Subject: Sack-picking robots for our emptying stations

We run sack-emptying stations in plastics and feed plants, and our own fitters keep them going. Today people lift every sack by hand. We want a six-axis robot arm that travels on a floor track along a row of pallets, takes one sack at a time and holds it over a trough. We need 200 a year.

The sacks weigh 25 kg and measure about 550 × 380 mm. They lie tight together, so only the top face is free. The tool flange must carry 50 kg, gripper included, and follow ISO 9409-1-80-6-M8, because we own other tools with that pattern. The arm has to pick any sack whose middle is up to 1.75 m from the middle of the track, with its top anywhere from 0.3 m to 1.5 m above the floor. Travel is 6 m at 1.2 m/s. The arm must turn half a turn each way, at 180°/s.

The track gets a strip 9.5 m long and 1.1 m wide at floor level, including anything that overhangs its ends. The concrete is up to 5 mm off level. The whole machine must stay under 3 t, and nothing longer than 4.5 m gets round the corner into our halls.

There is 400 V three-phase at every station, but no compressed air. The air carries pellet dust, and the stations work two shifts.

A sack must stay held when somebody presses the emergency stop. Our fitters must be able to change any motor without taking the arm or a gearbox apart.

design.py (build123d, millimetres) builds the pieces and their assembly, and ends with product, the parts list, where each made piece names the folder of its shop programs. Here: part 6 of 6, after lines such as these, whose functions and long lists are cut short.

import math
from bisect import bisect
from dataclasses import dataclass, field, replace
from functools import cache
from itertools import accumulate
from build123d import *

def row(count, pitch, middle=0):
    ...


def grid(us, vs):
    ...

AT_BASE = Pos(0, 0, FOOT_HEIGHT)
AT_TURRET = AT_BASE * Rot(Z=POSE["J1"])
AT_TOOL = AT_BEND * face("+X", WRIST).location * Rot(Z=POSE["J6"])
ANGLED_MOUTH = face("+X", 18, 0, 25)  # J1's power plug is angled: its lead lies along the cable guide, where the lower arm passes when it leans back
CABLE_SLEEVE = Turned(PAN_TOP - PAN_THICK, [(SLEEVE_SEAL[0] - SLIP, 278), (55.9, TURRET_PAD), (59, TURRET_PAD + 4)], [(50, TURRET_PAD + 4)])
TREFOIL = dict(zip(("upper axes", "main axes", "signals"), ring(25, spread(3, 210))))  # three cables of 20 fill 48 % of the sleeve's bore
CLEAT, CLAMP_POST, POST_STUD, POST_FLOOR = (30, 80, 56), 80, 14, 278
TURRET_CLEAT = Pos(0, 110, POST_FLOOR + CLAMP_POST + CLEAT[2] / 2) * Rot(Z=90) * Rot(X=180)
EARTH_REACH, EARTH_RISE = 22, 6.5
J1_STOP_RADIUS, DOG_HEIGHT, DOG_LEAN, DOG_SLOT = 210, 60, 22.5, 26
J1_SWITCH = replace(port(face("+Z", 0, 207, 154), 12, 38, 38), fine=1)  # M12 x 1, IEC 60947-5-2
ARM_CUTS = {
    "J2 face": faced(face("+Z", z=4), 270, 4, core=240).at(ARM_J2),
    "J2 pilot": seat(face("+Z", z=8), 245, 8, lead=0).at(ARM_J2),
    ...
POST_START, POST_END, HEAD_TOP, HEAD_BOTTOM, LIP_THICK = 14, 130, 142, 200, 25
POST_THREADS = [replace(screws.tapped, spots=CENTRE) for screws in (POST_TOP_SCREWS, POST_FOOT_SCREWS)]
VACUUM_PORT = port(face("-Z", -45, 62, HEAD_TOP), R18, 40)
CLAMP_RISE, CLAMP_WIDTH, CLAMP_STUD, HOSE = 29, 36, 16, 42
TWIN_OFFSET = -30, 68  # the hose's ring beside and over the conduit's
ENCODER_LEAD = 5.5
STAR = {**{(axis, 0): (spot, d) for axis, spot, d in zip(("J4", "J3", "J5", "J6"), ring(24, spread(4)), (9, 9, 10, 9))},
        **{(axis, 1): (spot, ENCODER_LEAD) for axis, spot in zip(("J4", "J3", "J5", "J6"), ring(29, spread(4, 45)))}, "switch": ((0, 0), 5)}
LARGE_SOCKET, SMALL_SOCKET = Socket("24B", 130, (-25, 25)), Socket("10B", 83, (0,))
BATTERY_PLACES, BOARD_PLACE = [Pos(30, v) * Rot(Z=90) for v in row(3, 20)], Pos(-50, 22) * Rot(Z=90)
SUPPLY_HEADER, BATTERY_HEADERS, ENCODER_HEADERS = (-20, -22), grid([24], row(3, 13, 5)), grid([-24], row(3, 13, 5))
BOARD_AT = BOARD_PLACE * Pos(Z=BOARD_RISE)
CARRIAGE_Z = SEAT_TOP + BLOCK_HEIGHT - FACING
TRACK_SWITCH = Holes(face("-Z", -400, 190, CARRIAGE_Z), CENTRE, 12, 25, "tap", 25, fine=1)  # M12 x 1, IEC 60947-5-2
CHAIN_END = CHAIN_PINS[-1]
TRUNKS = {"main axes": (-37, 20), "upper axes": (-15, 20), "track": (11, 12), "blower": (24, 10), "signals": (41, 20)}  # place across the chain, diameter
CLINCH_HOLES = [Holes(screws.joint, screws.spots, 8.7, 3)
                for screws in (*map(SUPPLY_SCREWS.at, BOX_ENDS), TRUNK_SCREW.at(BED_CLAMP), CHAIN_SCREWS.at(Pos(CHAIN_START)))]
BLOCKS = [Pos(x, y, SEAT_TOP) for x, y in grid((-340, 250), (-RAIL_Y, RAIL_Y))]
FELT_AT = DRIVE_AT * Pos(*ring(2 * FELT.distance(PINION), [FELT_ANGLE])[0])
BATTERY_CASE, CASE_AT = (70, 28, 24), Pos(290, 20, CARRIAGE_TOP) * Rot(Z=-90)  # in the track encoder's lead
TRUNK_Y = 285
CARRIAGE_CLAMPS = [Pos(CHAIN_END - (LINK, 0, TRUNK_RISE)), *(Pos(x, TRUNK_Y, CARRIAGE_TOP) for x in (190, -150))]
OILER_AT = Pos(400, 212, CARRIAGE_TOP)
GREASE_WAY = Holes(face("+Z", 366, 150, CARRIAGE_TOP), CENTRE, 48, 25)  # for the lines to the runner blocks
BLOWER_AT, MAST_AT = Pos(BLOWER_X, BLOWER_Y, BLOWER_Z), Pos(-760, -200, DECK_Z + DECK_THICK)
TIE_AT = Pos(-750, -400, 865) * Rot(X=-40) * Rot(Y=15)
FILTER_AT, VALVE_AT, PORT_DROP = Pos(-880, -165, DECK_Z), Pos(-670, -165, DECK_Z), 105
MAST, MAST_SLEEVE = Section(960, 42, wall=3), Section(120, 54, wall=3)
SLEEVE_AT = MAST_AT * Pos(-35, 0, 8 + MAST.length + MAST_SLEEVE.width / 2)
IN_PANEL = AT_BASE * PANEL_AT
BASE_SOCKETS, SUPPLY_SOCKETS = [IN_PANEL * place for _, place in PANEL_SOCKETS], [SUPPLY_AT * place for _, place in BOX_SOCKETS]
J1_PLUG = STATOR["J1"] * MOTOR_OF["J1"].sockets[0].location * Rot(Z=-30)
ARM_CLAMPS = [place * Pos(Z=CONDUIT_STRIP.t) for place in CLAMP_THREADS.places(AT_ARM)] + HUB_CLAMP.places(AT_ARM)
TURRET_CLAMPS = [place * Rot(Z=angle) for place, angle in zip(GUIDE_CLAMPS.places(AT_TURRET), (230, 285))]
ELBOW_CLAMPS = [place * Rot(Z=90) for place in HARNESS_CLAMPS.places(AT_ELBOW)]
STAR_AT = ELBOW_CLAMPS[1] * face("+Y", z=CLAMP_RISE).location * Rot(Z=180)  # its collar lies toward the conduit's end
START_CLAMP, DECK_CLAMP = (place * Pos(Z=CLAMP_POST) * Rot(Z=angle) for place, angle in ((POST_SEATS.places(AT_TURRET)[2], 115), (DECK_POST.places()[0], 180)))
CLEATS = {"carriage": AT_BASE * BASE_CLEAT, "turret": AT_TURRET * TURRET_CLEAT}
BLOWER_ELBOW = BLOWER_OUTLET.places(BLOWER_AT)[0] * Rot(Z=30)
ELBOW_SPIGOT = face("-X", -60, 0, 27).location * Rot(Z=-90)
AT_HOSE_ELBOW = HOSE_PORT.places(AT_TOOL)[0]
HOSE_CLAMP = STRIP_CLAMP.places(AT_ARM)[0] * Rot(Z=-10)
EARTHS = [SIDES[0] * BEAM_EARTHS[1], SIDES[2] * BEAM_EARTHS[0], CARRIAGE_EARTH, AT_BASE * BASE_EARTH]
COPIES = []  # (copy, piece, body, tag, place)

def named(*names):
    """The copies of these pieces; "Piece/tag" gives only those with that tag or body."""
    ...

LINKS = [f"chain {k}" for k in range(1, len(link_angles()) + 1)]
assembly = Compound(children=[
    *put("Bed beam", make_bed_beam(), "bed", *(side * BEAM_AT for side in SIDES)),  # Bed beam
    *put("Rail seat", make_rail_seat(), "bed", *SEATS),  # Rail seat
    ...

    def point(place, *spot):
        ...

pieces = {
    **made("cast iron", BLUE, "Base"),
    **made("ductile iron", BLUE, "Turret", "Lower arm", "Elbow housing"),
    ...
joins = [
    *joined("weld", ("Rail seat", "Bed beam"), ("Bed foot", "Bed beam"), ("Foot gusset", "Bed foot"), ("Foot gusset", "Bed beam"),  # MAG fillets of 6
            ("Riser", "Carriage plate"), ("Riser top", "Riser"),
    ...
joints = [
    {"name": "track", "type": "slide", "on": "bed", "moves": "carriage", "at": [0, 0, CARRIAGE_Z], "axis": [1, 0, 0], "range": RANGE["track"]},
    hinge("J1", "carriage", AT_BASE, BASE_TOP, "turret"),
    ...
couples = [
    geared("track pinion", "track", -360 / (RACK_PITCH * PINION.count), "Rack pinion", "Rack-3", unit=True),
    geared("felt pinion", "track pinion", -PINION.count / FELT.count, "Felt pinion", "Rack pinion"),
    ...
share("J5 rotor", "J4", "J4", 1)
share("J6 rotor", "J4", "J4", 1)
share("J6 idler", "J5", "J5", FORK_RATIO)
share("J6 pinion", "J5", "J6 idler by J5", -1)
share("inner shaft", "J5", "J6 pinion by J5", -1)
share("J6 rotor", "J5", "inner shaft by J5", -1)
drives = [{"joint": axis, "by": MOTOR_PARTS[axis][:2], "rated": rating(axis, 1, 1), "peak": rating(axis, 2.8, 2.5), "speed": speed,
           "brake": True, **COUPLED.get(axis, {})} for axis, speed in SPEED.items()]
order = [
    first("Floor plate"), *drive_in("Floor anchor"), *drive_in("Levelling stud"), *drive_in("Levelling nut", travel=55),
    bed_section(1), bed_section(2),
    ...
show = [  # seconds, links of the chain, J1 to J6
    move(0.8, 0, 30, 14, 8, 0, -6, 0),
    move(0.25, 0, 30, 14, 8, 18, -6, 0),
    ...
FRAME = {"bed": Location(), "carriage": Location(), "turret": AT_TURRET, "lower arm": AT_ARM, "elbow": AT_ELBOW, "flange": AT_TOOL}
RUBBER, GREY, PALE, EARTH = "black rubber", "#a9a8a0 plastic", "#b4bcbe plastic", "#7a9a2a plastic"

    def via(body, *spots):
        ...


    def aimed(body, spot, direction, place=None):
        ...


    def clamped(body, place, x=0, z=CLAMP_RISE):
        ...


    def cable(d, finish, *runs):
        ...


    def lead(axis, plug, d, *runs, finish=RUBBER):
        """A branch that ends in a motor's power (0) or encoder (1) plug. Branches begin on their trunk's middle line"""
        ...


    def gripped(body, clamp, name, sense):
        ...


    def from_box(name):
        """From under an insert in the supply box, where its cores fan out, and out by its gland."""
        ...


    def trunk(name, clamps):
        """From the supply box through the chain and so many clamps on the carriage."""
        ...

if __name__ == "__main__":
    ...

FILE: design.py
    def arm_trunk(name, reach, height):
        """On round the riser, and in a bow into its gland on the base."""
        side, d = TRUNKS[name]
        return cable(d, RUBBER, trunk(name, 3), via("carriage", (-400, TRUNK_Y + side, height - 70)),
                     aimed("carriage", (-reach, (TRUNK_Y + side + BASE_ENDS[name].position.Y) / 2, height), (0, -1, 0.15)),
                     aimed("carriage", (0, 0, -70), (0, 0, 1), BASE_ENDS[name]))

    def bundled(body, name, *places):
        """One of the three cables that run along the x axes of these places."""
        return [station for place in places for station in aimed(body, (0, *TREFOIL[name]), (1, 0, 0), place)]

    def cleated(body, name):
        return bundled(body, name, *(CLEATS[body] * Pos(X=x) for x in row(2, CLEAT[0])))

    def through_j1(name, *joint):
        """From the panel through the first cleat, round the base's hollow, up the sleeve and over into the cleat on the turret."""
        upright = Rot(Z=270) * Rot(Y=-90)
        return (aimed("carriage", (0, 0, 10), (0, 0, 1), BASE_ENDS[name]) + list(joint) + cleated("carriage", name)
                + bundled("carriage", name, *(AT_BASE * Pos(*spot) * Rot(Z=heading) * Rot(Y=dip) for *spot, heading, dip in J1_LOOP),
                          AT_BASE * Pos(Z=CABLE_SLEEVE.start + 16) * upright)
                + bundled("turret", name, AT_TURRET * Pos(Z=CABLE_SLEEVE.end) * upright) + cleated("turret", name))

    def conduit_mouth(y, z):
        bow = aimed("turret", (-82, 203 + y, TURRET_CLEAT.position.Z + z), (-1, 0, 0))
        return bow + clamped("turret", START_CLAMP, y, CLAMP_RISE + z)[:1]

    def starred(key):
        """From the conduit's end through the cable star."""
        start = (ELBOW_CLAMPS[0].position - ELBOW_CLAMPS[1].position).length - CLAMP_WIDTH / 2
        return [station for z in (-start, CLAMP_WIDTH / 2 + 3) for station in aimed("elbow", (*STAR[key][0], z), (0, 0, 1), STAR_AT)]

    def elbow_lead(axis, plug, *spots):
        return lead(axis, plug, STAR[axis, plug][1], starred((axis, plug)), via("elbow", *spots))

    def coil(body, start, d, pitch, turns):
        """A coiled length along x."""
        return [station for k in range(4 * turns + 1)
                for station in aimed(body, (0, 0, d / 2), (pitch, -math.pi * d, 0), FRAME[body] * Pos(*start) * Pos(X=pitch * k / 4) * Rot(X=90 * k))]

    def lug(k, sense=1):
        """An earth wire leaves (1) or enters (-1) its lug."""
        return aimed("bed" if k < 2 else "carriage", (EARTH_REACH, 0, EARTH_RISE), (sense, 0, 0), EARTHS[k])

    def grease_line(u, v, *runs):
        """From the lubricator down through the carriage plate, and on under it."""
        hole = GREASE_WAY.places()[0]
        return cable(4, PALE, aimed("carriage", (u - 20, v - 26, 150), (0, 0, -1), OILER_AT), aimed("carriage", (u, v, 0), (0, 0, -1), hole),
                     aimed("carriage", (u - 24, v, -42 - u), (-1, 0, 0), hole), *runs)

    def block_nipple(block):
        (x, y, _), under = block.position, CARRIAGE_Z - 6
        side = math.copysign(1, y)
        return via("carriage", (x + 50, y - side * 120, under - 6)) + aimed("carriage", (x + 48, y - side * 34, under), (0, side, 0))

    def spigot(place, x, y, sense):
        """The end of a port of the filter or the valve, which the hose leaves (1) or enters (-1)."""
        return aimed("carriage", (x, y, -PORT_DROP), (sense * x, sense * y, 0), place)

    INSERT_ENDS = {"rear earth": (0, -30, -5, 6), "front earth": (0, -30, 5, 6), "main axes": (0, 48, -12, 20), "upper axes": (0, 48, 12, 20),
                   "track": (1, 25, -10, 12), "blower": (2, 25, 0, 10), "signals": (3, 25, 0, 20)}  # connector, place under it, diameter
    BASE_ENDS = dict(zip(("upper axes", "main axes", "signals"), [BASE_SOCKETS[0] * Pos(X=x) for x in LARGE_SOCKET.glands] + BASE_SOCKETS[1:]))
    BREAKOUT, REAR_BREAKOUT = (gripped("carriage", at, "signals", -1)[1:] for at in CARRIAGE_CLAMPS[::2])
    SIGNAL_JOINT = -240, 13, 112
    IN_BASE = aimed("carriage", SIGNAL_JOINT, (1, -0.2, -0.7), AT_BASE)
    J1_LOOP = [(-49, -28, 66, -50, -4), (-12, -102, 66, -53, 8), (62, -134, 47, 6, 17), (135, -63, 20, 79, 8), (154, 65, 19, 108, 2),
               (98, 119, 17, 165, 0), (36, 108, 17, 214, 0), (-2, 48, 32, 261, -27)]  # x, y, z, heading, dip
    ON_TURRET = {name: cleated("turret", name)[1:] for name in TREFOIL}
    AT_GUIDE = aimed("turret", (-232, -266, 377), (1, -0.1, -0.2))
    ON_BOARD = IN_PANEL * BOARD_AT
    cables = [
        # suction hose: filter, mast, lower arm, over the elbow, head
        cable(HOSE, GREY, spigot(FILTER_AT, -105, 0, 1), aimed("carriage", (-1115, -295, 630), (0, -1, -0.05)),
              via("carriage", (-985, -450, 640), (-835, -490, 735)), aimed("carriage", (-HOSE / 2 - 0.5, 0, 0), (0, 0, 1), TIE_AT),
              via("carriage", (-865, -330, 1100), (-935, -315, 1300), (-985, -260, 1470), (-985, -220, 1620)),
              *(aimed("carriage", (end * MAST_SLEEVE.length / 2, 0, 0), (1, 0, 0), SLEEVE_AT) for end in (-1, 1)),
              via("carriage", (-622, -200, 1682), (-501, -200, 1509), (-312, -200, 1326), (-80, -190, 1260)),
              via("lower arm", (-215, -285, 210)), clamped("lower arm", HOSE_CLAMP), *(clamped("lower arm", at, *TWIN_OFFSET) for at in ARM_CLAMPS[1:]),
              via("elbow", (-105, -290, 160), (-133, -225, 250), (-120, -140, 328), (-72, -35, 368), (-5, 80, 368), (100, 165, 335),
                  (300, 180, 282), (480, 155, 232), (614, 135, 190), (765, 128, 88), (880, 118, -35)),
              aimed("flange", (-60, 0, 27), (1, 0, 0), AT_HOSE_ELBOW)),
        # valve to filter, and the blower's suction and pressure sides to the valve
        cable(HOSE, GREY, spigot(VALVE_AT, -75, 0, 1), spigot(FILTER_AT, 105, 0, -1)),
        cable(HOSE, GREY, aimed("carriage", (255, -82, 62), (1, 0, 0), BLOWER_AT), via("carriage", (-478, 69, 852), (-431, 18, 766), (-447, -72, 682),
              (-496, -131, 650)), spigot(VALVE_AT, 75, 0, -1)),
        cable(HOSE, GREY, aimed("carriage", (0, 0, 0), (0, 0, 1), BLOWER_ELBOW * ELBOW_SPIGOT), aimed("carriage", (-622, 68, 852), (0, -1, 0)),
              clamped("carriage", DECK_CLAMP), via("carriage", (-680, -264, 916)), aimed("carriage", (HOSE / 2 + 0.5, 0, 0), (0, 0, -1), TIE_AT),
              via("carriage", (-740, -435, 758), (-716, -385, 666)), spigot(VALVE_AT, 0, -75, -1)),
        # the five trunks, and the signal trunk's branches on the carriage
        arm_trunk("main axes", 510, 612), arm_trunk("upper axes", 555, 612), arm_trunk("signals", 540, 675),
        lead("track", 0, TRUNKS["track"][1], trunk("track", 1), via("carriage", (345, 60, 530), (380, -5, 600))),
        cable(TRUNKS["blower"][1], RUBBER, trunk("blower", 3), via("carriage", (-480, 300, 420), (-575, 320, 700), (-690, 340, 1000), (-800, 280, 1098)),
              aimed("carriage", (30, 48, 255), (0, -1, 0), BLOWER_AT)),
        cable(ENCODER_LEAD, RUBBER, BREAKOUT, via("carriage", (320, 110, 430)), aimed("carriage", (-BATTERY_CASE[0] / 2, 0, 12), (1, 0, 0), CASE_AT)),
        lead("track", 1, ENCODER_LEAD, aimed("carriage", (BATTERY_CASE[0] / 2, 0, 12), (1, 0, 0), CASE_AT),
             via("carriage", (295, -60, 420), (320, -35, 590), (375, -25, 635))),
        cable(6, RUBBER, REAR_BREAKOUT, via("carriage", (-480, 250, 410), (-540, -90, 430), (-630, -165, 470)),
              aimed("carriage", (0, 0, -200), (0, 0, 1), VALVE_AT)),
        cable(6, RUBBER, BREAKOUT, via("carriage", (380, 135, 505)), aimed("carriage", (0, -32, 175), (0, 1, 0), OILER_AT)),
        cable(5, RUBBER, REAR_BREAKOUT, via("carriage", (-350, 290, 385), (-395, 205, 390)),
              *(aimed("carriage", (0, 0, z), (0, 0, 1), TRACK_SWITCH.places()[0]) for z in (-35, -12))),
        # grease for the four runner blocks and the felt pinion
        *(grease_line(u, v, block_nipple(block)) for block, (u, v) in zip(BLOCKS, grid((-4, 4), (-4, 4)))),
        grease_line(11, -4, via("carriage", (320, 90, 305)), aimed("carriage", (0, 12, -34), (0, -1, 0), FELT_AT)),
        # earth wires
        cable(6, EARTH, from_box("rear earth"), via("bed", (1345, -165, 200), (1300, -212, 222), (915, -215, 222)), lug(0, -1)),
        cable(6, EARTH, from_box("front earth"), via("bed", (1370, -160, 200), (1320, -232, 205)), lug(1, -1)),
        cable(6, EARTH, gripped("carriage", CARRIAGE_CLAMPS[2], "main axes", -1)[1:], via("carriage", (-280, 230, 372), (-335, 205, 365)), lug(2, -1)),
        cable(6, EARTH, lug(3), via("carriage", (-150, 275, 590), (-290, 200, 510), (-345, 178, 400)), lug(2, -1)),
        # in the base: J1's switch, batteries and encoder board to the signal cable
        cable(5, RUBBER, aimed("carriage", (0, 0, -12), (0, 0, -1), J1_SWITCH.places(AT_BASE)[0]),
              aimed("carriage", (0, 0, -50), (0, 0, -1), J1_SWITCH.places(AT_BASE)[0]),
              aimed("carriage", (0, 170, 70), (0, -1, 0), AT_BASE), aimed("carriage", (-120, 70, 70), (-1, -0.6, 0), AT_BASE),
              aimed("carriage", SIGNAL_JOINT, (-1, 0, 0.7), AT_BASE)),
        *(cable(3, RUBBER, aimed("carriage", (0, 20, 18), (0, 0, 1), IN_PANEL * place), aimed("carriage", (u, v, 10), (0, 0, -1), ON_BOARD))
          for place, (u, v) in zip(BATTERY_PLACES, BATTERY_HEADERS[::-1])),
        *(cable(3, RUBBER, aimed("carriage", (u, v, 10), (0, 0, 1), ON_BOARD), IN_BASE) for u, v in (SUPPLY_HEADER, *ENCODER_HEADERS)),
        # harness through J1, its conduit round the turret and up the lower arm, and over the elbow with the loop that J3 draws on
        cable(20, RUBBER, through_j1("main axes")),
        cable(20, RUBBER, through_j1("upper axes"), conduit_mouth(-5, 6)),
        cable(20, RUBBER, through_j1("signals", *IN_BASE)),
        cable(12, GREY, ON_TURRET["main axes"], conduit_mouth(11.5, 3)),
        cable(14, RUBBER, ON_TURRET["signals"], conduit_mouth(2, -10.5)),
        # one unbroken conduit, whose bore of 36 holds the upper axes' 20 and the signals' 14 side by side
        cable(HOSE, PALE, clamped("turret", START_CLAMP), via("turret", (-243, 115, 382), (-283, 0, 382), (-280, -218, 389)),
              clamped("turret", TURRET_CLAMPS[1]), aimed("turret", (10, -285, 320), (1, 0, 0)), clamped("turret", TURRET_CLAMPS[0]),
              via("lower arm", (-42, -335, -68), (-18, -340, 40)), *(clamped("lower arm", at) for at in ARM_CLAMPS),
              via("elbow", (-85, -228, 165), (-135, -125, 210), (-115, 20, 215), (-48, 235, 218), (85, 378, 220)),
              aimed("elbow", (235, 402, 222), (1, 0, 0)), aimed("elbow", (366, 275, 228), (0, -1, 0)), clamped("elbow", ELBOW_CLAMPS[0])),
        # branches to the arm's motors
        cable(12, GREY, AT_GUIDE, via("turret", (-160, -228, 350), (-74, -164, 342), (-20, -131, 385), (-34, -119, 435)),
              aimed("turret", (0, 0, 0), (0, 0, -1), J1_PLUG * ANGLED_MOUTH.location)),
        lead("J1", 1, ENCODER_LEAD, AT_GUIDE, via("turret", (-190, -200, 385), (-175, -125, 420), (-162, -112, 479), (-129, -121, 508))),
        lead("J2", 0, 15, ON_TURRET["main axes"], via("turret", (15, 210, 440), (45, 305, 525))),
        lead("J2", 1, ENCODER_LEAD, ON_TURRET["signals"], via("turret", (15, 230, 420), (60, 338, 520))),
        elbow_lead("J3", 0, (95, 191, 216), (23, 198, 163)),
        elbow_lead("J3", 1, (107, 177, 185), (30, 212, 119)),
        elbow_lead("J4", 0, (106, 144, 261), (75, 126, 277)),
        elbow_lead("J4", 1, (93, 133, 249), (41, 101, 275)),
        elbow_lead("J5", 0, (87, 184, 208), (60, 176, 187)),
        elbow_lead("J5", 1, (108, 151, 186), (56, 169, 173), (34, 161, 174)),
        elbow_lead("J6", 0, (71, 147, 235), (-14, 83, 226), (-33, -30, 228), (-27, -71, 281), (29, -65, 294)),
        elbow_lead("J6", 1, (70, 161, 231), (-28, 90, 215), (-32, -29, 211), (-34, -63, 250), (1, -63, 270)),
        # vacuum switch: a coiled lead, which gives 800 mm
        cable(5, GREY, starred("switch"), via("elbow", (120, 162, 246), (151, 153, 284), (272, 140, 260)), coil("elbow", (325, 116, 172), 36, 8, 9),
              via("elbow", (435, 105, 170), (509, 100, 115), (592, 95, 107), (693, 90, 148), (776, 88, 116), (825, 70, 40), (900, 10, -10), (975, -40, -22)),
              aimed("flange", (0, 0, 44), (0, 0, -1), VACUUM_PORT.places(AT_TOOL)[0])),
    ]

    product = {
        "name": "Sack depalletizing robot on a floor track",
        "yearly": 200,
        "pieces": pieces,
        "bodies": {body: [copy for copy, _, owner, *_ in COPIES if owner == body] for _, _, body, *_ in COPIES},
        "joins": joins,
        "joints": joints,
        "loops": [{"between": [LINKS[-1], "carriage"], "at": list(CHAIN_END), "axis": [0, -1, 0]}],
        "couples": couples,
        "stops": [{"joint": "stop dog", "at": at, "between": ["Stop dog-1", "Base-1"]} for at in (0, 2 * DOG_LEAN)],
        "followers": [{"joint": "stop dog", "between": ["Stop dog-1", "Stop buffer-1"], "pushed": True}],
        "drives": drives,
        "tools": [{"on": "Tool flange-1", "at": point(AT_TOOL), "payload_kg": 50}],
        "cables": cables,
        "order": order,
        "show": show,
        "tolerances": {"together": [["Splice plate", "Bed beam"], ["Splice plate", "Nut plate"], ["Bed beam", "Nut plate"]]},
        "stands": False,
        "mounted": named("Floor plate", "Floor anchor"),
        # The arm weighs 570 kg; track, carriage, blower and head are estimated at 1700 kg.
        "spec": {"grams": 570000 + 1700000, "mates": [["Tool flange-1", "PCD 80"]],
                 "flows": [{"of": "air", "bar": 0.3, "in": point(AT_TOOL, 0, 0, HEAD_BOTTOM), "out": point(AT_HOSE_ELBOW, -55, 0, 27), "bore": 25}]},
    }
